**Heavy-lift hexacopter for medical and emergency supplies**

**Who and why**
- A regional health authority supplies island and mountain clinics. Ferries and roads close in bad weather.
- It buys by public tender and compares offers on payload, endurance and cost of upkeep.

**What it must do**
- Carry 20 kg of cargo under a six-rotor electric drone.
- Weigh 50 kg without cargo, 70 kg at take-off.
- Hover for 21 minutes at full load.
- Take the clinics' cargo box, 400 × 300 mm and 320 mm high, and feed its cooler with 24 V, 150 W.

**Where it must fit**
- Landing pads: at most 3.2 m over the spinning rotors.
- Van doors: 1,400 mm wide, 1,300 mm high, when packed. Packing and unpacking need no tools and leave no loose parts.

**Duty**
- Outdoors, in rain and salt air.
- Jolts of 2 g from landing and road transport.
- The pilot must tell front from rear at dusk.
- No single loose connector may stop more than one rotor.

**Upkeep**
- One person changes the battery without tools, lifting at most 25 kg.
- A depot replaces a damaged arm with hand tools, without taking the frame apart.
- Rotor bearings, and the screws of arms and rotors, are to ISO standards, so that depots can buy them anywhere.

**Volume, cost and maker**
- 100 aircraft a year.
- Build cost below €25,000 with battery; at most €15,000 for all tooling.
- We are a small precision metal shop with final assembly. We can't lay up or cut carbon laminate.

The designer's answer:

**What 70 kg asks of each rotor**

- Hover: 70 × 9.81 / 6 = 114 N per rotor.
- Full thrust: I allow 4,200 rpm against 2,800 in hover, so (4,200 / 2,800)² × 114 = 258 N. This sizes the arms.
- Jolts: 2 g on the battery, the cargo and the arms' own weight.

**Propeller size against pad and battery**

On a regular hexagon, neighbouring rotors stand as far apart as each stands from the centre. At 975 mm, 880 mm propellers leave 95 mm between discs and span 2,830 mm.

| Propeller | Hover power at 70 kg | Result |
|---|---|---|
| 760 mm | 10.5 kW | 3.42 kWh lasts 19.5 min: too short |
| 880 mm | 9.1 kW | 22.6 min to empty |
| 1,000 mm | 8.0 kW | 3,190 mm span; about 5 N m per motor; heavier motors and longer arms |

The middle row is 6.0 kW of ideal power for 3.65 m² of disc, at two thirds overall efficiency. The others scale with diameter. The large propeller barely fits the pad and costs mass that I don't have.

**Drive: torque needed and given**

- Hover: 9,070 W / 6 × 0.85 / 293 rad/s = 4.4 N m. The direct outrunner, 96 × 20 mm, is rated at 4.5 N m lasting and 10 N m peak. A belt would allow a smaller motor, but adds a second shaft and bearings six times over.
- At 100 rpm/V, 10 N m takes about 105 A. The controller gives 120 A.
- Two sealed 6002 bearings stand 43 mm apart between centres. Lift pulls the upper one against a lip of the stator carrier, so the bearings' glue doesn't carry it.
- Each blade swings on a steel sleeve seated 4 mm deep in hub and bridge. Its pull is about 0.125 kg × 0.18 m × 440² = 4.4 kN, taken in double shear. The M6 screw only clamps the sleeve.

**Folding 550 mm of arm into a van**

Upright hinge pins would swing each arm along the hexagon's side. The hinges stand 425 mm from the centre, so the next hinge is also 425 mm away, while the arm reaches 550 mm to its rotor. The arms would hit the neighbouring hinges.

The arms therefore fold down about level pins, 42 mm under the tube's axis. The lamp ends stop 249 mm above the floor. With the blades folded back along the arms, the aircraft is 1,203 mm wide and 1,070 mm high.

Lift presses the hinge flanges together above the pin, so flight doesn't load the latch. At full thrust the hinge sees 258 N × 0.55 m = 142 N m. The latch holds only the arm's weight: 15 N m / 83 mm = 180 N, against about 500 N of draw. A 2 g jolt on top of the weight makes it 540 N, which is too much. Disc springs brake the fold with 10 N m, so a released arm sinks instead of dropping.

Nothing locks the rotors, and with the arms down their folded blades stand top-heavy. A captive rubber band on each outer tube is therefore stretched over both blades near their tips. That takes 415 mm, or 3.2 times its own 130 mm; it bears 5 times. At about 1.6 MPa its 12 mm² pull with 19 N a side, a third of a blade's lift in hover. A sideways jolt of 2 g turns the rotor with 2 × 0.125 kg × 2 × 9.81 × 0.18 m = 0.9 N m, which moves the tips by about 8 mm. In flight the band hugs the tube, more than 80 mm below the blades, and has no loose end to reach them. A depot slips a new one on over the motor, with the propeller off.

**Arm roots and hub**

At the root socket's mouth, 258 N × 786 mm gives 203 N m. The 45 × 1.5 mm carbon tube then sees 97 MPa. An aluminium tube of that size would add 1.1 kg over six arms.

At the socket's middle the moment is 212 N m. One plate taking it over a 150 mm strip at 250 MPa would have to be 5.8 mm thick. Two plates of 2.28 mm, 86 mm apart between their middles, take it as 2.5 kN in their planes. They weigh less and leave room for the electrics.

**Battery, cargo and legs in one column**

- One 20 kg pack slides in from the rear on angle rails. Foam liners take up the play.
- The box hangs from four of the hub posts. The tray below it is also carried by two cross rails between the struts.
- Cargo straps loop over four cleats on the tray and drop through windows over the edges of a 300 mm wide box.
- The struts splay by 16.5°. This leaves 789 mm between the skids' foam and 585 mm of height under the rail clamps.

**Power that survives a loose plug**

Two battery plugs of 350 A, each with its own string of cells behind it, feed a plus and a minus busbar of copper side by side. Either plug carries the 175 A of a hover. Each arm has its own socket and throttle lead. The flight controller runs on either of two power modules, each fed from its own board.

The arms' leads lie coiled in the tubes as slack, and cross the fold in a braided sleeve. Rubber bungs grip them and seal the tubes. The main leads are clamped under the hub and on the box, so a pull doesn't reach their lugs.

The blades beat at 2 × 2,800 / 60 = 93 Hz. Four dampers tune the flight controller to 26 Hz, so about a twelfth of that passes.

**Materials and processes for 100 a year**

The cost aim rules out injection moulds for the large covers. Since we can't cut laminate, the plates are aluminium, which costs mass.

| Pieces | Material | Process | What it asks of the shape |
|---|---|---|---|
| Hub plates, tray, box front, housing backs | 7075 | laser | flat |
| Door, box sides, other housing panels, deck | 5052 | laser; deck also folded | flat; bend radii |
| Hinges, levers, propeller hubs | 7075 | milling | rounded inside corners |
| Sockets, pods, strut collars, rail clamps | 6061 | milling | rounded inside corners; slits that a saw can reach |
| Stator carriers, bells | 6061 | turning, milling | round about one axis |
| Shafts, blade sleeves, keepers | 420 stainless | turning | close fits where bearings sit |
| Posts and box bars | 6061 | sawing, drilling | stock sections |
| Skirt, canopy | ASA | thermoforming | draft, even wall |
| Arm collars, pod covers, lead clamps | PA12 | printing | no tool |
| Busbars | copper | laser, drilling | one shape, turned over for minus |
| Lead bungs | EPDM | moulding | parts at one flat face |

Bought parts include the carbon tubes (cut and drilled by their supplier), motor windings and magnets, controllers, blades, battery, avionics, bearings and connectors.

**Building it, and opening it again**

1. Fit posts, busbars, arm sockets and leg sockets to the lower plate, then skirt and upper plate.
2. Build each arm aside, from its pod inward. Push it through the skirt, clamp it and plug it in.
3. Fit legs, side housings, battery box, tray and rails.
4. Fit boards and deck, test without blades, then close the canopy and fit the propellers.

To change an arm, the depot removes the canopy, unplugs the deck's leads and lifts the deck off, unplugs the arm's power lead, and undoes one locating and two pinch screws. Holes in the upper plate pass the keys, so the frame stays together.

**Check against the brief**

| Target | Verdict |
|---|---|
| 50 kg empty, 70 kg at take-off | **Missed.** My tally is about 54 kg, so 74 kg with full cargo. 70 kg holds with 16 kg of cargo. The pack must come down from 20 to 16 kg, which takes 3,420 / 16 = 214 Wh/kg before any landing reserve; its price and burst current have to be checked. This gives 50 kg with nothing over for the cargo straps, about 0.3 kg, for the folded arms' tie or for an error in my tally, so the first aircraft must be weighed |
| 20 kg cargo | **Missed as a lasting load.** Thrust suffices (158 kg at full speed), but 74 kg needs about 4.6 N m against 4.5 rated. The lighter pack brings this back to 4.4, which is so near the rating, at an assumed efficiency, that the motor's heat in a full hover must be measured |
| 21 min hover at full load | **Missed.** 22.6 min at 70 kg, about 20.8 at 74 kg, both to an empty pack with no reserve and the cooler off. The new pack must add a landing reserve, still to be worked out, which must also let one string of cells land the aircraft alone. The flight controller is set to warn the pilot in time to reach a pad, and to land by itself when only that reserve is left |
| Cargo box | Met: 585 mm of height for 320. Two 25 mm straps with buckles, each rated at 250 kg, are to come in the aircraft's kit, as a makeshift one could drop the box; the model has only their cleats so far. Weight and a 2 g jolt pull with 20 × 9.81 × 3 = 590 N, against 2,450 N for one strap |
| 24 V, 150 W | Met: 7 A, 168 W |
| 3.2 m span | Met: 2.83 m |
| Van doors, no tools, no loose parts | Met: 1,203 × 1,070 mm for doors of 1,400 × 1,300 mm, folded by hand. The bands that hold the folded blades stay on the outer tubes, and the cargo straps stay buckled round their cleats |
| 2 g jolts | **Missed at the hinges.** Weight and jolt make 3 g, but the flanges part at about 2.8 g if the brake's friction isn't counted, as shaking can undo it. The hooks must draw with clearly more than 540 N, and pins and hand force be worked out anew. Folded, a sideways jolt turns an arm with 2 × 15 = 30 N m against the brake's 10, so it swings out; a tie that stays on the aircraft must hold it, and isn't in the model yet. Still to be tested: leg sockets and the plate round them are unproven |
| Rain and salt air | To be tested; hub closed at the arms, but motors, side housings and battery box have open vents |
| Front and rear at dusk | To be tested for range; green lamps in front, red behind |
| Loose connector | To be tested for the radio receiver's plug, since the receiver can stop all six motors. The flight controller is set to stop them only on a valid command, and to fly to the nearest pad stored in it and land there when the receiver falls silent. In the power leads, an arm plug stops one rotor. A loose main plug cuts off its string of cells, and stops no rotor as long as the other string bears the flight alone, which is also to be tested |
| Battery change | Met: 20 kg of the 25 allowed, thumb screws and hand-screwed plugs |
| Arm change | Met for hand tools and frame, and for the throttle lead: its three-pole plug, 8 × 4 mm, comes back through a grommet of 12 mm bore in the deck. Beside two other leads of 3 mm this leaves room for 8 × 7 mm; a bore of 8 mm would not even pass the plug's diagonal of 8.9 mm |
| ISO bearings and screws | Met: 6002; ISO 4762, 7380, 7379, 10642 and 4026 |
| Cost and tooling | Not costed. Sheet plates, stock tubes, formed and printed covers serve it |

One hazard and one trade-off remain. A single pack keeps the wiring simple, but a single internal fuse could stop everything and drop the aircraft. The pack therefore has two strings of cells, each with its own fuse, protection and plug. They are charged together, so that no current surges between them when they are plugged in. If one drops out, the flight controller warns the pilot to land. The other then hovers at 175 A / 33 Ah = 5.3C, where the present cells are rated at 10C; whether the lighter cells and the fuse bear this, and the bursts above it, must be tested. Aluminium plates suit our shop and add to the excess mass. Until mass comes out, the flight manual limits cargo to 16 kg.

The model that follows still has the 20 kg pack, without a landing reserve. Its release waits for the lighter pack with that reserve, for the stronger latch and the folded arms' tie, for the costing and for the tests still open above.

design.py (build123d, millimetres) builds the pieces and their assembly, and ends with product, the parts list, where each made piece names the folder of its shop programs. Its other words: bodies: what moves as one, the first standing still; joins: how the copies of a body hold; joints: a tree, each at 0 in the pose drawn; flexible: thin and springy; stops: copies that meet at the end of a range; springs: their two ends; cables: drawn only; order: each copy with the way it comes from, and how far; show: about six seconds of the product at work; carries: the load of its use; yearly: how many are made in a year; spec: the ratings, loads, sizes and flows of such a product; drives: what moves each axis; tools: tool points with their payload; balances: it walks, flies, swims or balances; tolerances: datums, sizes and fits that matter, by piece. Part 1 of 5:

FILE: design.py
"""Heavy-lift hexacopter logistics drone: 1,950 mm wheelbase, 20 kg payload, six arms that fold down."""

import math
from functools import cache

from build123d import *


# ---------------------------------------------------------------- stock and fasteners
TRAY_T, PLATE, PANEL, SKIN = 3.04, 2.28, 1.52, 0.91
PITCH = {3: 0.5, 4: 0.7, 5: 0.8, 6: 1}
CLEAR = {3: 3.4, 4: 4.5, 5: 5.5, 6: 6.6}
CAP_HEAD = {3: (5.5, 2.5), 4: (7, 3), 5: (8.5, 4), 6: (10, 5)}  # ISO 4762: across, key
BUTTON_HEAD = {3: (5.7, 1.65, 2), 4: (7.6, 2.2, 2.5), 5: (9.5, 2.75, 3), 6: (10.5, 3.3, 4)}  # ISO 7380: across, high, key
LOCK_NUT = {3: (5.5, 2.4, 4), 4: (7, 3.2, 5), 6: (10, 5.2, 7)}  # ISO 10511: across flats, hexagon, high
WASHER = {6: (6.4, 12, 1.6), 8: (8.4, 16, 1.6)}  # ISO 7089
CONE_WASHER = {4: (4.3, 9, 1), 6: (6.4, 14, 1.5)}  # DIN 6796, pressed flat
CLINCH = {4: (5.4, 7.9, 2), 6: (8.7, 11, 4)}  # self-clinching nuts: hole, across, high
SUNK_HEAD = 6.72  # ISO 10642 M3
LONG_THREAD, SHORT_THREAD = 11, 8  # depths of blind threads
SLIP, TUBE_PLAY = 0.05, 0.1  # play of a spigot, and of a tube with ground ends, taken off the shaft
LEAD_IN = 0.5
PIN_PRESS, PIN_PLAY = 0.02, 0.03  # reamed holes under and over a dowel
LUG_HALF, LUG_END, SLIT, SLIT_SAW = 9, 5, 1.6, 50  # pinch lugs for one M4 screw; a saw of 50 leaves the slit's round end
BLEND_S, BLEND_M, BLEND_L = 3.3, 6.6, 8.2  # inside corners of milled pieces

# ---------------------------------------------------------------- layout
ROTOR_R, ARM_Z, HINGE_R = 975, 920, 425  # the rotors stand on a regular hexagon
ARM_TOE = (0, 1.5, -1.5, 0, 1.5, -1.5)  # about each motor, which keeps the slanted arms clear of the hub's corners
PROP_ANGLE = (80, 153, 27, 102, 136, 44)  # from +x; rotors 1, 3 and 5 turn anticlockwise from above, the others clockwise
TUBE_D, TUBE_WALL, TUBE_ROOT = 45, 1.5, 114
ARM_LEAD, SIGNAL_LEAD, COAX, LOOM_SLEEVE = 5.5, 3, 2.5, 14  # over the insulation; an arm's leads are 10 AWG
LOOM_R, LOOM_SPREAD, LOOM_TURNS, LOOM_X = 13, 28, 2, ((182, 350), (460, 840))  # they lie coiled in both tubes, as slack for the fold and for service
LOOM_AT = ((3.3, -14), (-3.3, -14), (0, -9.2))  # plus, minus and signal, in the bungs and across the fold
BUNG, BUNG_X, BUNG_GRIP = (42.6, 10, 6, 3), (168, 433), 0.2  # across, long, web, rim
LOCATE_HOLE = 4.1  # in the tubes, for the tips of the locating screws
BLADE_BAND, BLADE_BAND_X = (1.5, 8), 545  # thick, wide; it hugs the outer tube, and is stretched over the folded blades for transport

# ---------------------------------------------------------------- hub, with z from the arms' axes
HUB_X, HUB_Y, HUB_FRONT, HUB_SIDE, HUB_CORNER = 203, 188, 90, 118, 10
HUB_GAP = 42  # half the room between the plates
PLATE_INSET, OPENING_R, DRIVER_HOLE = 4.5, 105, 6  # a hand reaches the arms' plugs through the opening; the gap to the skirt drains the hub
ROOT_AT, ROOT_L, ROOT_R, ROOT_WEB = 153, 72, 25, 10  # the arms' sockets
ROOT_SCREWS, ROOT_PINCH, ROOT_PINCH_X, ROOT_LUG, KEY_HOLE = (-29, -13, 13, 29), 32.7, (-12, 12), 18, 8
POST, POST_CROSS = (12, 8), 18
POST_FRONT, POST_SIDE = (57, 178), (193, 48)
SKIRT_WALL, SKIRT_LOW, SKIRT_TOP, SKIRT_DRAFT, SKIRT_HOLE = 2.2, -43.5, 53, 1, 48
COLLAR_ROWS = ((196, 9, 41, 38), (211, 9, 41, 38), (215, 5, 35, 33), (222, 1, 29.5, 29), (236, 0, 27, 27), (260, 0, 25.5, 25.5))  # along the arm, aside, half width, half height
COLLAR_PLAY, COLLAR_SEAL, SEAL_GROOVE, SEAL_X = 0.6, (44, 3), (49.7, 4), 225  # an O-ring on the tube
TAB_Y, TAB_Z, TAB_W, TAB_T = 72, 61, 14, 7  # the canopy's screws
CANOPY_LOW, CANOPY_EDGE, CANOPY_RISE, CANOPY_WALL, CANOPY_PLAY, CANOPY_DRAFT = 46, 57, 75, 1.7, 2.2, 3
CANOPY_SPREAD, CANOPY_FULL = 238, (3.2, 2.6)  # half the crown across, and how full it is across and along
CANOPY_GROOVES = ((46, 76, 9, 12), (98, 118, 7, 9), (166, 174, 6, 5))  # x at the ends, x amidships, half width, depth
GASKET_T, GASKET_H = 3, 5  # squeezed by about 30%
MAIN_HOLE, SERVICE_HOLE, SERVICE_AT, LEAD_HOLE, GNSS_HOLE, GNSS_HOLE_AT = 50, 20, (-135, -46), 16, 10, (149, 121)  # cable ways

# ---------------------------------------------------------------- busbars and arm sockets
SOCKET_AIM = 48  # the slanted arms' sockets point at the mouths of their tubes
SOCKET_AT, SOCKET_L, PLUG_L, SOCKET_W, SOCKET_H, SOCKET_MOUTH, POLE, SOCKET_CAP = 56, 24, 20, 28, 14, 12, 7, (6, 1)  # QS8; the cap over its solder cups: long, proud
BRACKET_T, BRACKET_WALL, BRACKET_PLAY, BRACKET_BAND, BRACKET_R, BRACKET_SCREWS, BRACKET_SPACER = 3, 3, 0.2, 12, 72, (24, 70), 25
BUS_T, BUS_RING, BUS_EAR, BUS_PILLARS, PILLAR_FLATS, PILLAR_STUD = 3.04, (55, 64), 10, (40, 25), 8, 12  # plus lies above minus; 27 mm2 each way round from the tongue
TAB_SCREW, TONGUE_HALF, TONGUE_END, TONGUE_SCREW, SPUR_AIM = 48.5, 15, 17, 26, 82
ARM_LUG, MAIN_LUG, SPUR_LUG = (4, 9, 1.2, 9, 6.6, 13), (6, 14, 2.4, 16, 10.5, 22), (4, 8, 0.8, 8, 4.6, 9)  # screw, wide, thick, screw to barrel, barrel across, barrel long
MAIN_PAD, SPUR_LEAD = (7.5, 10), 3  # where the main leads rise; a spur's leads are 1.5 mm2
SENSOR, SENSOR_WINDOW, SENSOR_SCREW = (46, 27, 14), (26, 11), 30  # round both plus leads

# ---------------------------------------------------------------- boards and avionics
BOARD, BOARD_T, BOARD_HOLE, BOARD_SCREWS, BOARD_Y, BOARD_RISE, BOARD_WINDOW = (84, 60), 1.6, 3.2, (37, 25), 140, 10, (60, 40)
INLET, INLET_PITCH, INLET_HOLE = (0, -24), 5, 1.8  # on both boards
PORT, VIDEO_PORT, PORT_H = (24, -21), (33, 2), 17  # a latching socket lies on each side of the inlet; its height with its plug
FEED_LEAD, THIN_LEAD, FEED_WAY = 6, 3.5, (42, 86)
MAIN_LEAD, MAIN_BEND, LEAD_GRIP, LEAD_ROW = 9, 34, 8.6, (-15, -5, 5, 15)  # two pairs of 25 mm2
SPACER_H, LEAD_CLAMP, LEAD_CLAMP_Y, LEAD_CLAMP_SCREW = 20, (60, 12, 8), -54, 25  # relief of the main leads
VOLTS, HOVER_AMPS = 51.8, 175
DECK, DECK_SPACER, DECK_RISE, DECK_FLANGE, DECK_BEND, DECK_WINDOW, DECK_PORT = (220, 140), (100, 58), 15, 12, 2, (44, 72), (50, 54)  # its folded edges keep its first mode far above the blades' beat
DAMPER, DAMPER_AT, CRADLE_EAR = (8, 11, 14, 12, 2), (31, 44), 8  # neck, lip, ball, gap, lip's height; 0.8 N/mm each tune controller and cradle to 26 Hz, against 86 Hz and more of the blades
CONTROLLER, CONTROLLER_PAD, MODULE, MODULE_AT = (44, 95, 28), 3, (34, 58, 18), (78, 31)
MAST_AT, MAST_D, MAST_TOP, FOOT_T, FOOT_H, FOOT_R, FOOT_SCREWS = (170, 185), 16, 128, 8, 30, 12, (-70, -60)
PUCK_D, PUCK_H, PUCK_NECK = 80, 22, 14

# ---------------------------------------------------------------- folding hinge, with x from its flange faces
SLEEVE_R, SLEEVE_L, FLANGE_R, FLANGE_T, TUBE_STOP, WAY_EDGE = 26, 66, 29, 13, 6, 3
LOCATE_X, LOCATE_SEAT, LOCATE_FACE = 36, 25.6, 8.2
FOLD_Z, FOLD_PIN, FOLD_PIN_L, KNUCKLE, KNUCKLE_R, EAR_OUT, TONGUE = -42, 8, 40, 8.5, 5.5, 18, 11.5
EAR_PLAY, EAR_LEAD = 0.1, 1  # a side, before hard anodising, which takes 0.03 of it; the spring closes the ears over the rest
FOLD_BUSH, BUSH_L, BUSH_LEAD, BUSH_JOINT, BUSH_PROUD, FRICTION_WASHER = 10, 10, 0.6, 0.18, 0.8, (10.1, 17, 1)  # the bushes stand proud of the tongue, and carry the washers
FOLD_SPRING = (8.2, 16, 3.6, 3.7)  # bore, across, thick, high as set; 3.95 high when free. Its 4 kN brake the fold with 10 N m, against 15 of the level arm's weight
FORK_FLOOR, FORK_TOP, HEEL, HEEL_T, STOP_HALF, FOLD_RANGE = 10, 12, 16, 5, 7.5, 90
HINGE_PINCH, HINGE_PINCH_X, HINGE_SLIT_X, WAIST, WAIST_END = 34, 57, 42, 27, 48
LATCH_Z, LATCH_X, LATCH_HALF, LATCH_PIN, KEEPER_PAST = 41, 6.5, 5, 5, 0.5  # the keeper lies past dead centre
KEEPER_D, KEEPER_PLAY, KEEPER_THROW, KEEPER_SLOT, KEEPER_SCREW = 6, 0.02, 0.3, 1.2, 4  # its ends are eccentric: turned, it takes up tolerance and wear
RIB_Z, NOTCH_Z, NOTCH_DEPTH = 35, (26.5, 31.5), 3
LEVER_BACK, LEVER_HEAD, LEVER_L, LEVER_TOP, LEVER_TIP, LEVER_UNDER, CHEEK = 8, 32, 99, 12, 8.5, 2, 7.5  # from its pin
LEVER_HALF, TAIL_HALF, LEVER_PLAY, HOOK_END, TAIL_HOLE, TAIL_HOLE_X = 14, 10, 0.3, 23, 2.5, 92
HOOK_GRIP = 0.035  # by so much the shut hooks strain the pins: the flanges are drawn together with about 500 N, for 20 N at the lever's tail
CATCH_AT, CATCH_PIN, CATCH_HALF, CATCH_POCKET, CATCH_ROOF = (72, 1.5), 3, 3, (62, 87.5), 6  # on the lever; the pivot lies over the lip, so a pull shuts the catch
CATCH_BITE, CATCH_PLAY, CATCH_TAIL, CATCH_DROP, CATCH_SPRING = 2.2, 0.5, 19, 5.6, 10
SPRING_D, SPRING_WIRE, SPRING_COILS, SPRING_FREE, SPRING_SEAT = 4, 0.4, 8, 17, 1
SPRING_ROOM = (4.8, 4.4)  # its seats in the lever and in the catch
RUBBER, RUBBER_X = (8, 10, 10), 52  # EPDM sponge

# ---------------------------------------------------------------- motor pod, from the rotor's axis at the height of the tube's
POD_IN, POD_STOP, POD_OUT, POD_HALF, POD_LOW, POD_SEAT, POD_TOP = -114, -56, 52, 33, -30, 20, 41
POD_CREST, POD_SHOULDER, POD_SPLIT, POD_CORNER, POD_WAY, POD_RELIEF = 25, 25, 0.4, 6, 36, (23, 62, 23)  # the seat is relieved between its two pairs of screws
POD_RIBS = ((46.5, 29.5, 7, 8), (16, 30, 6.5, -18), (-20, 30, 6.5, -18))  # corner posts and bosses: x, y, radius, top
BAY, BAY_HALF, BAY_ROOF, BAY_CORNER = (-52, 46), 31, 16, 15  # the controller's room
CAP_SCREWS, CAP_SCREW_Y, CAP_SEAT, CAP_LOW, CAP_FLAT, CAP_LOCATE = (-105, -66), 28, -8, -26, 11, -85
ESC_SCREWS, ESC_SCREW_Y, ESC_PLATE, ESC_BODY, ESC_TOP = (-50.5, 46.5), 27.5, 4, (-36, 36, 22), -10
COVER_X, COVER, COVER_WALL, COVER_SCREW, COVER_BOSS, COVER_FLOOR = -86, (44, 38, 15), 1.5, 8, (8, 36), 3  # it is hollow, and sits on a boss: across, top
LAMP_Z, LAMP_SCREW, LAMP_WAY, LAMP_FLOOR, LAMP_ROOM, LAMP_BOARD = -5, 13, 10, 14, 42, 40
LAMP_NECK, LAMP_RIM, LAMP_SPIGOT, LENS = (40, 12), (52, 16), (48, 21), (56, 27, 3)  # across, end; the lens's last is its front
NECK_BORE, NECK_FLOOR, LAMP_PLUG, LAMP_CROSS, CROSS_THREAD, LAMP_THREAD = 34, 3, 5, 8.3, 6, 5.4
LENS_EDGE, LENS_BOND, LENS_DISH, LAMP_LEAD = 2, 0.15, (44, 1), 1.5
PHASE_X, PHASE_SPREAD, VENT_D, PHASE_BUSH, LAMP_BUSH = -41, 3.2, 16, (12, 8), 7  # the leads' ways
PHASE_SLOT, PHASE_RUN = (14, 30), -28  # the motor's plug passes the slot in the roof; its leads run along the bay's wall and turn back
PHASE_PLUG, PHASE_PLUG_AT, PHASE_POLE, LAMP_LEAD_PLUG, LAMP_LEAD_PLUG_AT = (16, 26, 10), (-14, 13), 8, (8, 6.5, 6.5), (-8, -8)  # on the controller

# ---------------------------------------------------------------- rotor drive
MOTOR_R, BASE_R, BASE_TOP, BASE_WALL, BASE_WEB, BASE_BOSS, BOSS_TOP, RIM_SCREW_Z = 55, 54, 37.5, 2.5, 2.5, 9, 29, 33
PILOT_D, PILOT_DEPTH, MOTOR_SCREW_R = 40, 2.2, 25
GUARD, GUARD_ROOM, GUARD_DRAIN = (27, 8), (23, 9.5), 3  # a cup in the bay's roof keeps the leads off the shaft's screw: across, lowest level
SHAFT_D, BEARING_D, BEARING_W, BEARING_Z, RING_D, LIP_D, LIP_T = 15, 32, 9, (18, 61), 20.4, 26, 2
BEARING_SEAT, LOWER_SEAT = BEARING_D - 0.02, BEARING_D + 0.02  # N6 and retaining compound for the upper bearing; the lower one slides until its compound has set under the preload
WAVE_WASHER, WAVE_H = (26.4, 31.6, 0.4), 1.6  # 50 N at this height; 3 high when free
STATOR_D, STATOR_Z, STATOR_H, STATOR_BORE, STATOR_SHOULDER, TEETH, MAGNETS = 96, 47, 20, 40, 44, 36, 42
RING_LOW, RING_TOP, RING_BORE, AIR_GAP = 38.5, 79, 104, 0.6
BELL_LOW, BELL_TOP, BELL_BOSS, BELL_FACE, BELL_RIM, SPOKE = 74, 88.5, 22, 92, 50, 8
VENTS, VENT_W, VENT_END, VENT_Z, COVER_SCREW_R = 16, 11.4, 49, 82.5, 44
SPIGOT_D, SPIGOT_H, SHAFT_THREAD, PRESS, END_WASHER = 20, 4, 13, 0.04, (6.6, 19, 4)
SHAFT_BORE, SHAFT_FLOOR, SHAFT_PLUG = 9, 40, (11, 0.8, 5, 0.2)  # the plug: head across, head high, long, oversize
PROP_SCREWS, PROP_BASE, PROP_FOOT_R, PROP_HALF, PROP_PAD, PILLAR = (7.5, 13.5), 6, 21, 12, 14, (12.3, 17.8)  # four M4 on a circle of 31
BLADE_PIVOT, BLADE_ROOT_R, BLADE_ROOT_T, BLADE_SLEEVE, BLADE_WASHER, BLADE_RANGE = 32, 14, 10, 10, (10.5, 20, 2), 91
SLEEVE_SEAT, SLEEVE_PLAY, BLADE_PLAY = 4, 0.03, 0.2  # the sleeve is let into hub and bridge, and carries the blade's pull of 4.4 kN in double shear
BLADE_SPRING, BLADE_SHIM = (10.2, 20, 0.5, 0.8), (10, 16, 0.5)  # 1.15 high when free: 220 N, which brake the blade with 0.35 N m
BRIDGE_HALF, BRIDGE_T, BRIDGE_BOSS, BRIDGE_PAD = 9, 5, 2, 11
# A blade, from its pivot: radius, leading edge, trailing edge, thickness, pitch angle, rise
BLADE_ROWS = ((16, 12.5, -12.5, 8.5, 0, 0), (30, 15, -17, 8.5, 6, 0), (48, 20, -31, 8, 16, 0), (70, 25, -45, 7.5, 20, 0), (92, 28, -48, 7, 19, 0.5),
              (130, 27, -43, 6.5, 16, 1), (200, 23, -35, 5.5, 12.5, 2), (280, 19, -27, 4, 10, 3), (360, 16, -20, 3, 8, 4), (394, 15, -17, 2.5, 7, 4.5),
              (404, 12, -14, 2, 7, 4.5), (408, 7, -9, 1.5, 7, 4.5))

# ---------------------------------------------------------------- landing gear; a strut's z runs up it from the hub's underside
LEG_X, LEG_Y, SPLAY, STRUT_D, STRUT_TOP, STRUT_WAY, SOCKET_R = 169, 85, 16.5, 35, -10, 30, 20
MOUNT, MOUNT_LOW, MOUNT_END, MOUNT_SCREWS, LEG_PINCH, LEG_PINCH_IN, SLIT_IN = (60, 44), -22, -64, (23, 15), 26.5, 8, 14
SKID_D, SKID_L, FOAM_D, FOAM_L, SKID_CAP = 30, 860, 52, 300, (18, 10)  # the cap: its hole, thick
TEE_R, TEE_EYE, TEE_WAIST, TEE_FLOOR, TEE_LOCATE, TEE_TOP, TEE_SEAT = 21, 19, 8, 19, 50, 72, 20.5  # the foam gives 7 before the eye lands
COLLAR_H, COLLAR_PAD, COLLAR_SCREW, COLLAR_THREAD, COLLAR_PINCH, COLLAR_AT = 12, 24, 16.5, 7, 30, (-95, -170, -280)
RAIL_D, RAIL_TONGUE, RAIL_NOSE, RAIL_NECK, RAIL_FLANGE, RAIL_SPIGOT = 20, (13, 6), 5.5, 13, 4, 25  # the rails tie the struts and carry the tray
HANGER_X, HANGER_T, HANGER_R, HANGER_STEM, HANGER_PINCH = 128, 12, 13.5, 6, 18
HOUSING_Z, HOUSING_OUT, HOUSING_HALF, HOUSING_BAR, BAR_CROSS, HOUSING_HOLE_Z = (-282, -68), 112, 62, 8, (42, 30), -170
WALL_BAR_Z, BLOCK_X, BLOCK_L, BLOCK_SCREW, LID_EAR = (-124, -169), 78, 30, 10.5, (8, 14)
SIDE_UNIT, SIDE_UNIT_X = (40, 90, 130), 70
STUB, STUB_AT, STUB_STUD, STUB_NUT, SMA_PITCH = (10, 80), (94, 52), (6.35, 9), (8, 2, 2), 0.706  # a radio's antenna hangs under each housing; SMA

# ---------------------------------------------------------------- battery box and tray
BOX_BAR, BOX_X, BOX_H = 10, 104.5, 218
BOX_SCREW_X, BOX_SCREW_Z, SIDE_SCREW_Z = (-68, -23, 23, 68), (42, 86, 130, 174), (28, 108, 188)
SLOT, SLOT_PITCH, SLOT_LOW, SLOT_ROWS = (32, 6), (60, 29), 36, 6
SIDE_TOP, SIDE_NOTCH, SIDE_WINDOW, SIDE_WINDOW_AT = 203, (162, 172), (78, 62), ((-52, 40), (47, 123))
TRAY_HALF, TRAY_EAR, TRAY_Y, EAR_Y = 148, 203, 188, 118
CLEAT, CLEAT_R, CLEAT_AT, CLEAT_SCREW, CLEAT_WAY, BUFFER, BUFFER_AT = (22, 58, 22), 10, (160, 155), 22, (28, 8), (20, 15, 9), (188, 165)
STRAP_WAY, HOOK_HOLES = 6, (40, 50)  # beside each cleat, for a cargo strap of 25; M5 holes for a cargo hook
RIM_HOLES, RIM_SCREW_AT = ((135, 20), (135, -45), (124, -45)), (138, 170)  # for the guides and stops of a cargo box
BATTERY, BATTERY_EDGE, HANDLE, HANDLE_BAR, HANDLE_Z = (190, 350, 165), 3, (120, 70, 42), 16, 100
SLIDE, SLIDE_SCREW, SLIDE_PLAY = (15, 30, 2), 25, 2.5  # its four angle rails, and the room that they leave above it and on each side
LINER, LINER_RAMP, LINER_AT = (330, 3.5, 10), 30, (10, 16)  # foam strips take up that room; their ramps lead the pack in
BATTERY_PAD, PAD_X, DOOR_Z, DOOR_SCREW_X = (30, 20, 9.5), 77, (50, 138), (-52, 0, 52)  # the end pads lie behind the door's two bars
DOOR_SCREW, DOOR_LIP, WEDGE_WASHER, DOOR_INSERT = (18, 5, 2.8), 3, (4.4, 7.6, 1.8), (6, 0.75, 8)  # captive M4: long, thread, neck; the insert: across, pitch, long
SIDE_CLAMP, SIDE_CLAMP_AT = (60, 56, 14), (-140, 108)
PLUG_SIZE, PLUG_NOSE, PLUG_POLE, JACK_L, JACK_THREAD = (36, 42, 28), 12, 10, 55, 10  # the battery's two plugs
PACK_Y, PACK_Z, PACK_WINDOW = 120, (66, 116), (94, 168, 102)  # from, to, high: the window leaves the plugs more room than the pads can give
DATA_Y, DATA_PLUG, DATA_THREAD = 152, (10, 32), (8, 1, 7)  # M8
CAMERA, CAMERA_Z, CAMERA_SCREW = (32, 22, 40), 184, 11
OUTLET_AT, OUTLET_D, OUTLET_FRONT, OUTLET_BACK, OUTLET_NUT = (128, 135), 16, 11.5, 12, (18, 2, 2)  # GX16

# ---------------------------------------------------------------- sizes that follow
BASE = (Align.CENTER, Align.CENTER, Align.MIN)
X, Y, Z = Vector(1, 0, 0), Vector(0, 1, 0), Vector(0, 0, 1)
TUBE_R = TUBE_D / 2
WAY_D = TUBE_D - 2 * TUBE_WALL
EAR_IN = TONGUE + FRICTION_WASHER[2] + EAR_PLAY
FOLD_HEAD = EAR_OUT + WASHER[8][2] + FOLD_SPRING[3]  # the fold pin's shoulder ends inside the far ear, so its nut sets the spring
KEEPER_Z = LATCH_Z + KEEPER_PAST - KEEPER_THROW
KEEPER_TOP = KEEPER_Z + (KEEPER_D - KEEPER_PLAY) / 2 + KEEPER_SCREW
UNDER = ARM_Z - HUB_GAP - PLATE  # the hub's underside
PLATE_TOP = HUB_GAP + PLATE
SOCKET_Z = BRACKET_SPACER + BRACKET_T - HUB_GAP  # where the bracket's halves meet
BUS_TOPS = [SOCKET_Z + BRACKET_T + h + BUS_T for h in BUS_PILLARS]
BOARD_TOP = PLATE_TOP + BOARD_RISE + BOARD_T
DECK_TOP = PLATE_TOP + DECK_RISE + PANEL
CRADLE_Z = DECK_TOP + DAMPER[3]
CONTROLLER_Z = CRADLE_Z + PANEL + CONTROLLER_PAD
TRAY_Z = UNDER - BOX_H  # its top face
LEAD_DROP = SPACER_H + LEAD_CLAMP[2]  # of the main leads, under the hub
BOX_Y = POST_FRONT[1]
SKID_DOWN = (UNDER - FOAM_D / 2) / math.cos(math.radians(SPLAY))
RAIL_Y = LEG_Y + LUG_HALF + RAIL_TONGUE[1] / 2
RAIL_EYE = (Pos(LEG_X, 0, UNDER) * Rot(0, -SPLAY, 0) * Pos(-COLLAR_PINCH, 0, COLLAR_AT[2])).position
HANGER_H = TRAY_Z - TRAY_T - RAIL_EYE.Z
PAD_Z = BELL_FACE + PROP_PAD
BRIDGE_Z = PAD_Z + BLADE_SPRING[3] + BLADE_SHIM[2] + BLADE_ROOT_T + 2 * BLADE_WASHER[2]
BLADE_Z = BRIDGE_Z - BLADE_WASHER[2] - BLADE_ROOT_T / 2
SPRING_LOW = -CATCH_DROP - SPRING_SEAT
SPRING_L = CATCH_ROOF + SPRING_SEAT - CATCH_AT[1] - SPRING_LOW
LEVER_WEB = KEEPER_TOP - LATCH_Z + LEVER_PLAY
LEVER_RANGE = math.degrees(math.atan2(LEVER_WEB, LEVER_BACK) + math.acos(LATCH_X / math.hypot(LEVER_WEB, LEVER_BACK)))
CATCH_RANGE = math.degrees(math.atan2(CATCH_DROP, CATCH_TAIL) + math.asin((LEVER_UNDER - CATCH_AT[1]) / math.hypot(CATCH_DROP, CATCH_TAIL)))
HOUSING_BACK = COLLAR_PAD + PLATE  # the inside of its back plate
HOUSING_X = (HOUSING_BACK + HOUSING_BAR / 2, HOUSING_OUT - SKIN - HOUSING_BAR / 2)  # the axes of its bars
HOUSING_BAR_Z = (HOUSING_Z[0] + SKIN + HOUSING_BAR / 2, HOUSING_Z[1] - SKIN - HOUSING_BAR / 2)
HINGE_SLIT = (HINGE_SLIT_X, 2 - TUBE_R - SLIT_SAW / 2)  # where the saw's centre stops
LEG_SLIT = (2 - (STRUT_D + SLIT_SAW) / 2, MOUNT_END + SLIT_IN)
HOUSING_IN = HOUSING_HALF - SKIN
BLOCK_Y = HOUSING_IN - HOUSING_BAR / 2
BATTERY_Z = BOX_BAR + SLIDE[2]  # over the door's sill
SLIDE_TOP = BATTERY_Z + BATTERY[2] + SLIDE_PLAY + SLIDE[2]
SLIDE_L = 2 * BOX_Y + BOX_BAR
SLIDE_SCREW_Z = (BOX_BAR + SLIDE_SCREW, SLIDE_TOP - SLIDE_SCREW)


def four(x, y):
    return [(x, y), (-x, y), (-x, -y), (x, -y)]


def polar(r, degrees):
    return r * math.cos(math.radians(degrees)), r * math.sin(math.radians(degrees))


def skirt_at(z):
    """How far the skirt's outside lies beyond the hub's plan."""
    return (z - SKIRT_TOP) * math.tan(math.radians(SKIRT_DRAFT))


def canopy_at(z):
    """How far the canopy's inside lies beyond the hub's plan."""
    return CANOPY_PLAY - (z - CANOPY_LOW) * math.tan(math.radians(CANOPY_DRAFT))


def facing(at, way):
    """A place whose z points along way."""
    return Location(Plane(at, z_dir=way))


HUB = Pos(0, 0, ARM_Z)
SPOKES = [Pos(*polar(ROTOR_R, 60 * k)) * Rot(0, 0, 60 * k + toe) * Pos(-ROTOR_R, 0) for k, toe in enumerate(ARM_TOE)]  # on the hub
ARMS = [HUB * s for s in SPOKES]
HINGES = [a * Pos(HINGE_R, 0) for a in ARMS]
LEVERS = [h * Pos(-LATCH_X, 0, LATCH_Z) for h in HINGES]
CATCHES = [v * Pos(CATCH_AT[0], 0, CATCH_AT[1]) for v in LEVERS]
PODS = [a * Pos(ROTOR_R, 0) for a in ARMS]
LAMPS = [p * Pos(POD_OUT, 0, LAMP_Z) * Rot(0, 90, 0) for p in PODS]
ROTORS = [p * Rot(0, 0, PROP_ANGLE[k] - 60 * k - ARM_TOE[k]) for k, p in enumerate(PODS)]
PIVOTS = [r * Rot(0, 0, a) * Pos(BLADE_PIVOT, 0, BLADE_Z) for r in ROTORS for a in (0, 180)]
SIDES = [Rot(0, 0, a) * Pos(LEG_X, 0, UNDER) * Rot(0, -SPLAY, 0) for a in (0, 180)]
LEGS = [s * Pos(0, y) for s in SIDES for y in (LEG_Y, -LEG_Y)]
COLLARS = [leg * Pos(0, 0, z) * Rot(180 * (k % 2), 0, 0) for k, leg in enumerate(LEGS) for z in COLLAR_AT]
SKIDS = [s * Pos(0, 0, -SKID_DOWN) for s in SIDES]
TRAY = Pos(0, 0, TRAY_Z)
ENDS = [TRAY, TRAY * Rot(0, 0, 180)]  # the box's front and back
POSTS = [Pos(x, y) * Rot(0, 0, 90) for x, y in four(*POST_FRONT)] + [Pos(x, y) for x, y in four(*POST_SIDE)]
ROOTS = [s * Pos(ROOT_AT, 0) for s in SPOKES]
ROOT_HOLES = [r * Pos(x, 0) for r in ROOTS for x in ROOT_SCREWS]
ROOT_PINCHES = [r * Pos(x, -ROOT_PINCH) for r in ROOTS for x in ROOT_PINCH_X]
LEAD_CLAMP_HOLES = [(x, LEAD_CLAMP_Y) for x in (LEAD_CLAMP_SCREW, -LEAD_CLAMP_SCREW)]
PACK_PLUGS = [Location(Plane((-BATTERY[0] / 2, PACK_Y + PLUG_SIZE[2] / 2, z), x_dir=-X, z_dir=-Y)) for z in PACK_Z]  # on the tray
MOUNT_HOLES = [(x + u, y + v) for x, y in four(LEG_X, LEG_Y) for u, v in four(*MOUNT_SCREWS)]
MAST_HOLES = [(MAST_AT[0], MAST_AT[1] + y) for y in FOOT_SCREWS]
RAYS = [Rot(0, 0, a) for a in (0, SOCKET_AIM, 180 - SOCKET_AIM, 180, 180 + SOCKET_AIM, -SOCKET_AIM)]  # the arms' sockets
BRACKET_HOLES = [polar(BRACKET_R, s * a) for a in BRACKET_SCREWS for s in (1, -1)]
BUS_TABS = [r * Pos(TAB_SCREW, POLE) * Rot(0, 0, 180) for r in RAYS]  # on the plus bar, with x toward the lug's barrel; the minus bar is the same piece, turned over
BUS_MAINS = [Pos(x, TONGUE_SCREW) * Rot(0, 0, -90) for x in (MAIN_PAD[0], -MAIN_PAD[0])]
BUS_SPURS = [Rot(0, 0, SPUR_AIM + a) * Pos(BRACKET_R, 0) for a in (0, 180)]
BUS_FEET = [Rot(0, 0, a + b) * Pos(BRACKET_R, 0) for a in (BRACKET_SCREWS[0], -BRACKET_SCREWS[1]) for b in (0, 180)]
SENSOR_HOLES = [(x, MAIN_PAD[1]) for x in (SENSOR_SCREW, -SENSOR_SCREW)]
BOARDS = [Rot(0, 0, a) * Pos(0, BOARD_Y) for a in (0, 180)]  # the distribution board at the rear, the hub board at the front
BOARD_HOLES = [(x, s * BOARD_Y + y) for s in (1, -1) for x, y in four(*BOARD_SCREWS)]
MOTOR_SCREWS = [polar(MOTOR_SCREW_R, 45 + 90 * k) for k in range(4)]
BELL_SCREWS = [polar(COVER_SCREW_R, 90 * k) for k in range(4)]
CAP_HOLES = [(x, y) for x in CAP_SCREWS for y in (CAP_SCREW_Y, -CAP_SCREW_Y)]
ESC_HOLES = [(x, y) for x in ESC_SCREWS for y in (ESC_SCREW_Y, -ESC_SCREW_Y)]
FRONT_HOLES = [(x, z) for x in (BOX_X, -BOX_X) for z in BOX_SCREW_Z] + [(x, z) for z in (BOX_BAR / 2, BOX_H - BOX_BAR / 2) for x in BOX_SCREW_X]
DOOR_HOLES = [(x, z) for z in DOOR_Z for x in (BOX_X, -BOX_X)]
DOOR_BAR_HOLES = [(x, z) for z in DOOR_Z for x in DOOR_SCREW_X]
SIDE_HOLES = [(y, z) for y in (BOX_Y, -BOX_Y) for z in SIDE_SCREW_Z]
CLEAT_HOLES = [(x, y + v) for x, y in four(*CLEAT_AT) for v in (CLEAT_SCREW, -CLEAT_SCREW)]
HOUSING_BARS = [(x, z) for x in HOUSING_X for z in HOUSING_BAR_Z] + [(HOUSING_X[1], z) for z in WALL_BAR_Z]
CHEEK_HOLES = HOUSING_BARS + [(BLOCK_X + x, HOUSING_BAR_Z[1]) for x in (BLOCK_SCREW, -BLOCK_SCREW)]
BLOCK_HOLES = [(BLOCK_X, y) for y in (BLOCK_Y, -BLOCK_Y)]
LID_HOLES = [(x, y) for x in HOUSING_X for y in (BAR_CROSS[0], -BAR_CROSS[0])]
WALL_HOLES = [(y, z) for z in HOUSING_BAR_Z for y in (BAR_CROSS[1], -BAR_CROSS[1])]
COLLAR_HOLES = [(y + v, z) for y in (LEG_Y, -LEG_Y) for z in COLLAR_AT[:2] for v in (COLLAR_SCREW, -COLLAR_SCREW)]
TAB_X = HUB_X + canopy_at(TAB_Z)
TABS = [Pos(x, y, TAB_Z) * Rot(0, math.copysign(90 - CANOPY_DRAFT, x), 0) for x, y in four(TAB_X, TAB_Y)]  # on the canopy's inside, z outward
SKIRT_Z = POST_CROSS - HUB_GAP  # the height of its screws
SKIRT_SCREWS = [facing((x, math.copysign(HUB_Y + skirt_at(SKIRT_Z + 3), y), SKIRT_Z), Y * y) for x, y in four(*POST_FRONT)]
SKIRT_SCREWS += [facing((math.copysign(HUB_X + skirt_at(SKIRT_Z + 3), x), y, SKIRT_Z), X * x) for x, y in four(*POST_SIDE)]


# ================================================================ features
def holes(points, way, d, depth):
    """Round holes from points along way."""
    with Locations(*[facing(p, way) for p in points]):
        Cylinder(d / 2, depth, align=BASE, mode=Mode.SUBTRACT)


def tapped(points, way, m, depth):
    """Blind threads, with three pitches of core hole under them."""
    holes(points, way, m, depth)
    holes(points, way, m - PITCH[m], depth + 3 * PITCH[m])


def seat(at, way, d, depth):
    """A bore with its lead-in."""
    holes([at], way, d, depth)
    with Locations(facing(at, way)):
        Cone(d / 2 + LEAD_IN, d / 2, LEAD_IN, align=BASE, mode=Mode.SUBTRACT)


def pinch(at, way):
    """An M4 pinch screw's hole through both lugs: clear in the first, tapped in the second."""
    holes([Vector(at) - way * LUG_HALF], way, CLEAR[4], LUG_HALF)
    holes([at], way, 4, LUG_HALF)


def near(shapes, test):
    return [v for v in shapes if test(v)]


def same(a, b):
    return abs(a - b) < 0.001


def lugged(r, screw, blend, half=LUG_HALF, end=LUG_END):
    """A sleeve's section, with a lug toward -x."""
    with BuildSketch() as section:
        Circle(r)
        Rectangle(screw + end, 2 * half, align=(Align.MAX, Align.CENTER))
        fillet(near(section.vertices(), lambda v: same(abs(v.Y), half) and v.X > -r), blend)
    return section.sketch


def outline(*corners):
    """A polygon of (x, y) or (x, y, radius) corners."""
    with BuildSketch() as shape:
        points = [c[:2] for c in corners]
        turn = sum(a[0] * b[1] - a[1] * b[0] for a, b in zip(points, points[1:] + points[:1]))
        Polygon(*(points if turn > 0 else points[::-1]), align=None)
        for x, y, r in [c for c in corners if len(c) > 2]:
            fillet(near(shape.vertices(), lambda v: same(v.X, x) and same(v.Y, y)), r)
    return shape.sketch


def both_sides(*corners):
    """A polygon from its corners at +y."""
    return outline(*corners, *[(c[0], -c[1], *c[2:]) for c in corners[::-1]])


def quartered(*corners):
    """A polygon from the corners of its first quarter, anticlockwise."""
    return both_sides(*corners, *[(-c[0], *c[1:]) for c in corners[::-1]])


def octagon(grow):
    """The hub's plan, grown all round."""
    slant = math.atan2(HUB_Y - HUB_SIDE, HUB_X - HUB_FRONT)
    r = HUB_CORNER + grow
    return quartered((HUB_X + grow, HUB_SIDE + grow * math.tan(math.pi / 4 - slant / 2), r), (HUB_FRONT + grow * math.tan(slant / 2), HUB_Y + grow, r))


def pierce(points, d):
    """Round holes in a sketch."""
    with Locations(*points):
        Circle(d / 2, mode=Mode.SUBTRACT)


def turned(*profile):
    """A solid about z from its (r, z) corners."""
    with BuildPart() as piece:
        with BuildSketch(Plane.XZ):
            add(outline(*profile))
        revolve(axis=Axis.Z)
    return piece.part


@cache
def make_ring(bore, d, length):
    with BuildPart() as ring:
        with BuildSketch():
            Circle(d / 2)
            Circle(bore / 2, mode=Mode.SUBTRACT)
        extrude(amount=length)
    return ring.part


def flat(places):
    return [(p.position.X, p.position.Y) for p in places]


# ================================================================ hub
def hub_plate():
    with BuildSketch() as plan:
        add(octagon(-PLATE_INSET))
        pierce(flat(ROOT_HOLES), CLEAR[5])
        pierce(flat(POSTS), CLEAR[4])
        pierce([SERVICE_AT, GNSS_HOLE_AT], SERVICE_HOLE)
    return plan.sketch


@cache
def make_lower_plate():
    with BuildPart() as plate:
        with BuildSketch():
            add(hub_plate())
            pierce([(0, 0)], MAIN_HOLE)
            pierce([FEED_WAY], SERVICE_HOLE)
            pierce(MOUNT_HOLES, CLEAR[5])
            pierce(BRACKET_HOLES + [(-x, y) for x, y in BRACKET_HOLES], CLEAR[4])
            pierce(SENSOR_HOLES + LEAD_CLAMP_HOLES + MAST_HOLES, CLEAR[3])
        extrude(amount=PLATE)
    return plate.part


@cache
def make_upper_plate():
    with BuildPart() as plate:
        with BuildSketch():
            add(hub_plate())
            pierce([(0, 0)], 2 * OPENING_R)
            pierce(four(*DECK_SPACER) + BOARD_HOLES, CLEAR[3])
            with Locations(*BOARDS):
                RectangleRounded(*BOARD_WINDOW, 10, mode=Mode.SUBTRACT)
            pierce(flat(ROOTS), CLEAR[4])
            pierce(flat(ROOT_PINCHES), KEY_HOLE)  # an arm comes out with this plate on
            pierce([p for p in MOUNT_HOLES if abs(p[0]) < LEG_X or abs(p[1]) > LEG_Y] + MAST_HOLES, DRIVER_HOLE)  # and so do legs and mast
            with Locations(*four(HUB_X - PLATE_INSET, TAB_Y)):
                RectangleRounded(3 * TAB_T, TAB_W + 6, 2, mode=Mode.SUBTRACT)  # passes the canopy's tabs, and a driver for a leg's fourth screw
        extrude(amount=PLATE)
    return plate.part


@cache
def make_root_socket():
    """Grips an inner tube along x; its two webs pass the arm's moment into the plates as shear."""
    with BuildPart() as socket:
        with BuildSketch(Plane.YZ) as section:
            add(lugged(ROOT_R, ROOT_PINCH, BLEND_L))
            Rectangle(ROOT_WEB, 2 * HUB_GAP)
            fillet(near(section.vertices(), lambda v: same(abs(v.X), ROOT_WEB / 2) and abs(v.Y) < ROOT_R), BLEND_L)
        extrude(amount=ROOT_L / 2, both=True)
        with BuildSketch():  # the lug is only as long as its screws need
            for s in (1, -1):
                add(outline((s * ROOT_LUG, -ROOT_R, BLEND_L), (s * ROOT_L, -ROOT_R), (s * ROOT_L, -ROOT_L), (s * ROOT_LUG, -ROOT_L)))
        extrude(amount=HUB_GAP, both=True, mode=Mode.SUBTRACT)
        seat((ROOT_L / 2, 0, 0), -X, TUBE_D, ROOT_L)
        Box(ROOT_L, 2 * ROOT_PINCH, SLIT, align=(Align.CENTER, Align.MAX, Align.CENTER), mode=Mode.SUBTRACT)
        for x in ROOT_PINCH_X:
            pinch((x, -ROOT_PINCH, 0), -Z)
        for s in (1, -1):
            tapped([(x, 0, s * HUB_GAP) for x in ROOT_SCREWS], Z * -s, 5, 10)
        holes([(0, 0, 0)], Z, 4, HUB_GAP)
    return socket.part


def clamp_half(width, length, thick):
    """Two of these, face to face, squeeze the jackets of the main leads."""
    with BuildPart() as half:
        with BuildSketch():
            RectangleRounded(width, length, 2)
            pierce([(x, 0) for x, y in LEAD_CLAMP_HOLES], CLEAR[3])
        extrude(amount=thick)
        holes([(x, -length / 2, 0) for x in LEAD_ROW], Y, LEAD_GRIP, length)
    return half.part


@cache
def make_lead_clamp():
    return clamp_half(*LEAD_CLAMP)


@cache
def make_side_clamp():
    return clamp_half(*SIDE_CLAMP)


@cache
def make_hub_post():
    with BuildPart() as post:
        Box(*POST, 2 * HUB_GAP)
        for s in (1, -1):
            tapped([(0, 0, s * HUB_GAP)], Z * -s, 4, LONG_THREAD)
        holes([(-POST[0] / 2, 0, POST_CROSS - HUB_GAP)], X, 3, POST[0])
    return post.part


def skirt_body(wall, low, top):
    """All that lies within the skirt's outside, wall further in."""
    with BuildPart() as body:
        for z in (low, top):
            with BuildSketch(Plane.XY.offset(z)):
                add(octagon(skirt_at(z) - wall))
        loft(ruled=True)
    return body.part


@cache
def make_skirt():
    with BuildPart() as skirt:
        add(skirt_body(0, SKIRT_LOW, SKIRT_TOP))
        add(skirt_body(SKIRT_WALL, SKIRT_LOW - 1, SKIRT_TOP + 1), mode=Mode.SUBTRACT)
        with Locations(*[s * Pos(HUB_SIDE, 0) * Rot(0, 90, 0) for s in SPOKES]):
            Cylinder(SKIRT_HOLE / 2, HUB_X, align=BASE, mode=Mode.SUBTRACT)
        with Locations(*SKIRT_SCREWS):
            Cylinder(CLEAR[3] / 2, 4 * SKIRT_WALL, mode=Mode.SUBTRACT)
    return skirt.part


@cache
def make_right_collar():
    """The flared sleeve round the front right arm, and round the one opposite; x runs along the arm."""
    # a piece of its own, as a formed skirt can't flare sideways
    with BuildPart() as collar:
        for x, y, a, b in COLLAR_ROWS:
            with BuildSketch(Plane.YZ.offset(x)):
                with Locations((y, 0)):
                    Ellipse(a, b + 0.01 * (a == b))
        loft(ruled=True)
        add(SPOKES[5].inverse() * skirt_body(0, 2 * SKIRT_LOW, SKIRT_TOP), mode=Mode.SUBTRACT)
        holes([(HUB_SIDE, 0, 0)], X, TUBE_D + COLLAR_PLAY, HUB_X)
        holes([(SEAL_X - SEAL_GROOVE[1] / 2, 0, 0)], X, *SEAL_GROOVE)
    return collar.part


@cache
def make_left_collar():
    with BuildPart() as collar:
        add(make_right_collar())
        mirror(about=Plane.XZ, mode=Mode.REPLACE)
    return collar.part


@cache
def make_canopy_tab():
    """Bonded inside the skirt's top edge; it holds a heat-set insert M3."""
    low, step, top, back = SKIRT_TOP - TAB_W, SKIRT_TOP + 0.5, TAB_Z + 5, HUB_X - TAB_T
    with BuildPart() as tab:
        with BuildSketch(Plane.XZ):
            add(outline(*[(HUB_X + skirt_at(z) - SKIRT_WALL, z) for z in (low, step)], *[(HUB_X + canopy_at(z), z) for z in (step, top)], (back, top, 1), (back, low, 1)))
        extrude(amount=TAB_W / 2, both=True)
        with Locations(Pos(0, -TAB_Y) * TABS[0] * Rot(180, 0, 0)):
            Cylinder(2, 5.5, align=BASE, mode=Mode.SUBTRACT)
    return tab.part


def crown(x, y):
    """The canopy's height: a dome that falls to the slanted faces, with three grooves a side."""
    beyond = abs(x) - HUB_FRONT
    reach = HUB_Y + 3 - (HUB_Y - HUB_SIDE) / (HUB_X - HUB_FRONT) * (beyond + math.hypot(beyond, 6)) / 2
    along = 1 - abs(y / reach) ** CANOPY_FULL[1]
    grooves = sum(depth * math.exp(-((abs(x) - end - (mid - end) * (1 - (y / HUB_Y) ** 2)) / half) ** 2 / 2) for end, mid, half, depth in CANOPY_GROOVES)
    return CANOPY_EDGE + CANOPY_RISE * along * (1 - abs(x / CANOPY_SPREAD) ** CANOPY_FULL[0]) - grooves * math.tanh(2.5 * max(along, 0)) ** 2


def canopy_body(wall, low):
    """All that lies under the canopy's skin, wall further in, down to low."""
    def point(x, y):
        normal = Vector(crown(x - 0.5, y) - crown(x + 0.5, y), crown(x, y - 0.5) - crown(x, y + 0.5), 1).normalized()
        return Vector(x, y, crown(x, y)) - normal * wall

    roof = Face.make_surface_from_array_of_points([[point(4.5 * i, 12.5 * j) for i in range(-48, 49)] for j in range(-16, 17)], tol=0.05)
    with BuildPart() as body:
        for z in (low, CANOPY_EDGE + CANOPY_RISE + 2):
            with BuildSketch(Plane.XY.offset(z)):
                add(octagon(canopy_at(z) + CANOPY_WALL - wall))
        loft(ruled=True)
        split(bisect_by=roof, keep=Keep.BOTH)
    return body.solids().sort_by(SortBy.VOLUME, reverse=True).filter_by(lambda s: s.bounding_box().min.Z < low + 0.1)[0]


@cache
def make_canopy():
    outside, inside = canopy_body(0, CANOPY_LOW), canopy_body(CANOPY_WALL, CANOPY_LOW - 1)
    with BuildPart() as canopy:
        add(outside)
        add(inside, mode=Mode.SUBTRACT)
        with Locations(*TABS):
            Cylinder(CLEAR[3] / 2, 4 * CANOPY_WALL, mode=Mode.SUBTRACT)
    return canopy.part


@cache
def make_gasket():
    with BuildPart() as gasket:
        with BuildSketch():
            add(octagon(GASKET_T))
            add(octagon(0), mode=Mode.SUBTRACT)
        extrude(amount=GASKET_H)
    return gasket.part


DECK_FLAT = [v - 2 * (DECK_BEND + PANEL) for v in DECK]  # between its bends


def deck_floor():
    with BuildSketch() as floor:
        Rectangle(*DECK_FLAT)
        RectangleRounded(*DECK_WINDOW, 10, mode=Mode.SUBTRACT)
        pierce(four(*DECK_SPACER), CLEAR[3])
        pierce(four(*DECK_PORT), LEAD_HOLE)
        pierce(four(*DAMPER_AT), DAMPER[0])
    return floor.sketch

@cache
def make_deck():
    """A pan, with all four edges folded down."""
    with BuildPart() as deck:
        extrude(deck_floor(), amount=PANEL)
        for plane, (across, along) in ((Plane.XZ, DECK_FLAT), (Plane.YZ, DECK_FLAT[::-1])):
            root, inside, low = across / 2, across / 2 + DECK_BEND, PANEL - DECK_FLANGE
            with BuildSketch(plane):
                for s in (1, -1):
                    add(outline((s * (root - 1), 0), (s * inside, 0, DECK_BEND), (s * inside, low), (s * (inside + PANEL), low), (s * (inside + PANEL), PANEL, DECK_BEND + PANEL),
                                (s * (root - 1), PANEL)))
            extrude(amount=along / 2, both=True)
    return deck.part


@cache
def make_controller_cradle():
    """Carries the flight controller, and floats on four dampers."""
    x, y = (v + CRADLE_EAR for v in DAMPER_AT)
    with BuildPart() as cradle:
        with BuildSketch():
            add(quartered((CONTROLLER[0] / 2, y - 3 * CRADLE_EAR, 5), (x, y - 2 * CRADLE_EAR, 5), (x, y, CRADLE_EAR)))
            pierce(four(*DAMPER_AT), DAMPER[0])
        extrude(amount=PANEL)
    return cradle.part


BUS_HOLES = {4: flat(BUS_TABS + BUS_SPURS), 6: flat(BUS_MAINS)}  # for self-clinching nuts


@cache
def make_busbar():
    """A ring with a tongue for two main leads, a tab for each arm, an ear for each board's spur, and four feet."""
    inner, outer = BUS_RING
    middle = (inner + outer) / 2
    with BuildPart() as bar:
        with BuildSketch() as plan:
            Circle(outer)
            Circle(inner, mode=Mode.SUBTRACT)
            add(outline((TONGUE_HALF, TONGUE_END, 3), (TONGUE_HALF, middle), (-TONGUE_HALF, middle), (-TONGUE_HALF, TONGUE_END, 3)))
            for places, reach in ((BUS_TABS, middle - TAB_SCREW), (BUS_SPURS + BUS_FEET, BRACKET_R - middle)):
                with Locations(*places):
                    Circle(BUS_EAR / 2)
                    Rectangle(reach, BUS_EAR, align=(Align.MAX, Align.CENTER))
            fillet(near(plan.vertices(), lambda v: any(same(math.hypot(v.X, v.Y), r) for r in BUS_RING) and not same(v.Y, 0)), 2)
            pierce(flat(BUS_FEET), CLEAR[4])
            for m, points in BUS_HOLES.items():
                pierce(points, CLINCH[m][0])
        extrude(amount=BUS_T)
    return bar.part


def socket_body(play):
    """An arm's socket about its middle plane, with its mouth at x = 0; the cap over its solder cups stands proud."""
    with BuildPart() as body:
        for length, proud in ((SOCKET_L, 0), SOCKET_CAP):
            with Locations((length / 2 - SOCKET_L, 0, 0)):
                Box(length + 2 * play, SOCKET_W + 2 * (proud + play), SOCKET_H + 2 * (proud + play))
    return body.part


@cache
def make_socket_bracket():
    """Two of these, face to face, shut three sockets in by their caps, and take the force of plugging both ways."""
    rays, (inner, outer) = [RAYS[k] for k in (5, 0, 1)], (BRACKET_R + s * BRACKET_BAND / 2 for s in (-1, 1))
    with BuildPart() as half:
        with BuildSketch():
            Circle(outer)
            Circle(inner, mode=Mode.SUBTRACT)
            add(both_sides(BRACKET_HOLES[2][:1] + (outer,), (outer + 1, outer)), mode=Mode.INTERSECT)
            with Locations(*BRACKET_HOLES[2:]):
                Circle(BRACKET_BAND / 2 + 1)
            pierce(BRACKET_HOLES, CLEAR[4])
        extrude(amount=BRACKET_T)
        with BuildSketch():
            with Locations(*[r * Pos(SOCKET_AT - BRACKET_WALL, 0) for r in rays]):
                RectangleRounded(SOCKET_L + 2, SOCKET_W + 2 * BRACKET_WALL + 1, 1.5, align=(Align.MIN, Align.CENTER))
        extrude(amount=SOCKET_H / 2 + BRACKET_WALL)
        for r in rays:
            add(r * Pos(SOCKET_AT + SOCKET_L, 0) * socket_body(BRACKET_PLAY), mode=Mode.SUBTRACT)
            holes([(r * Pos(SOCKET_AT, y)).position for y in (POLE, -POLE)], -(r * Pos(X)).position, ARM_LEAD + 1, 2 * BRACKET_WALL)
    return half.part


def small_board():
    with BuildPart() as board:
        with BuildSketch():
            add(quartered((BOARD[0] / 2, BOARD[1] / 2 - 2), (BOARD[0] / 2 - 2, BOARD[1] / 2)))
            pierce(four(*BOARD_SCREWS), BOARD_HOLE)
            pierce([(INLET[0] + s * INLET_PITCH / 2, INLET[1]) for s in (1, -1)], INLET_HOLE)
        extrude(amount=BOARD_T)
    return board.part


@cache
def make_distribution_board():
    return small_board()


@cache
def make_hub_board():
    return small_board()


@cache
def make_mast_foot():
    with BuildPart() as foot:
        with BuildSketch():
            add(lugged(FOOT_R, -FOOT_SCREWS[0], BLEND_M, half=7))
        extrude(amount=FOOT_T)
        Cylinder(FOOT_R, FOOT_H, align=BASE)
        seat((0, 0, FOOT_H), -Z, MAST_D, FOOT_H - FOOT_T / 2)
        holes([(0, 0, 0)], Z, GNSS_HOLE, FOOT_T)
        holes([(x, 0, 0) for x in FOOT_SCREWS], Z, 3, FOOT_T)
    return foot.part


# ================================================================ folding hinge
SECTION = Plane(origin=(0, 0, 0), x_dir=(0, 0, 1), z_dir=(1, 0, 0))  # across the arm, its x upward


def flange(top, *knuckle):
    """A hinge flange across the arm, with the latch's lug above and the knuckle below."""
    with BuildSketch() as section:
        Circle(FLANGE_R)
        Rectangle(top, 2 * LATCH_HALF, align=(Align.MIN, Align.CENTER))
        add(both_sides((0, knuckle[0][1]), *knuckle))
        fillet(near(section.vertices(), lambda v: same(math.hypot(v.X, v.Y), FLANGE_R) and abs(v.Y) > 1), BLEND_S)
    return section.sketch


def flange_side(s, top, *knuckle):
    """The same from the side, for the half that lies toward s: the lug is round on top."""
    return outline((0, top, LATCH_X - 0.1), (s * FLANGE_T, top, LATCH_X - 0.1), *knuckle, (-s * KNUCKLE, FOLD_Z - KNUCKLE, KNUCKLE_R),
                   (-s * KNUCKLE, FOLD_Z + KNUCKLE, KNUCKLE_R), (0, FOLD_Z + KNUCKLE))


def tube_seat(half, s):
    """The way for the leads is flush with the tube's bore, and its mouth is rounded."""
    seat((s * SLEEVE_L, 0, 0), X * -s, TUBE_D, SLEEVE_L - TUBE_STOP)
    holes([(0, 0, 0)], X * s, WAY_D, TUBE_STOP)
    fillet(near(half.edges().filter_by(GeomType.CIRCLE), lambda e: same(e.radius, WAY_D / 2) and same(e.arc_center.X, 0)), WAY_EDGE)
    for side in (1, -1):
        holes([(s * LOCATE_X, side * LOCATE_SEAT, 0)], Y * side, LOCATE_FACE, 1)
    holes([(s * LOCATE_X, -SLEEVE_R, 0)], Y, 4, 2 * SLEEVE_R)


@cache
def make_inner_hinge():
    low, top, fork = FOLD_Z - KNUCKLE, LATCH_Z + LATCH_X, FOLD_Z + FORK_TOP
    with BuildPart() as half:
        with BuildSketch(SECTION.offset(-FLANGE_T)):
            add(flange(top, (low, EAR_OUT)))
        extrude(amount=FLANGE_T + KNUCKLE)
        with BuildSketch(Plane.XZ):
            add(flange_side(-1, top, (-FLANGE_T, low, KNUCKLE_R)))
        extrude(amount=2 * FLANGE_R, both=True, mode=Mode.INTERSECT)
        with BuildSketch(SECTION.offset(-SLEEVE_L)):
            Circle(SLEEVE_R)
        extrude(amount=SLEEVE_L - FLANGE_T)
        with BuildSketch(SECTION.offset(-HEEL)):  # the stop for the folded arm's heel
            add(lugged(SLEEVE_R, -FOLD_Z, BLEND_L, half=STOP_HALF, end=0))
        extrude(amount=HEEL - FLANGE_T)
        with BuildSketch(SECTION.offset(-FORK_FLOOR)):
            add(both_sides((low - 1, EAR_IN), (fork, EAR_IN, BLEND_S)))
        extrude(amount=2 * FLANGE_T, mode=Mode.SUBTRACT)
        with BuildSketch(SECTION.offset(-FLANGE_T)):  # slots beside the stop let the ears close on the friction washers
            add(both_sides((low - 1, EAR_IN), (fork - 1, EAR_IN, 2.45), (fork - 1, STOP_HALF, 2.45), (FOLD_Z, STOP_HALF)))
        extrude(amount=FLANGE_T, mode=Mode.SUBTRACT)
        with BuildSketch(Plane.XY.offset(low)):  # leads the washers in between the ears
            add(both_sides((KNUCKLE - EAR_LEAD, EAR_IN), (KNUCKLE, EAR_IN + EAR_LEAD)))
        extrude(amount=2 * KNUCKLE, mode=Mode.SUBTRACT)
        tube_seat(half, -1)
        holes([(0, -EAR_OUT, FOLD_Z)], Y, FOLD_PIN, 2 * EAR_OUT)
        holes([(-LATCH_X, -LATCH_HALF, LATCH_Z)], Y, LATCH_PIN - PIN_PRESS, 2 * LATCH_HALF)
    return half.part
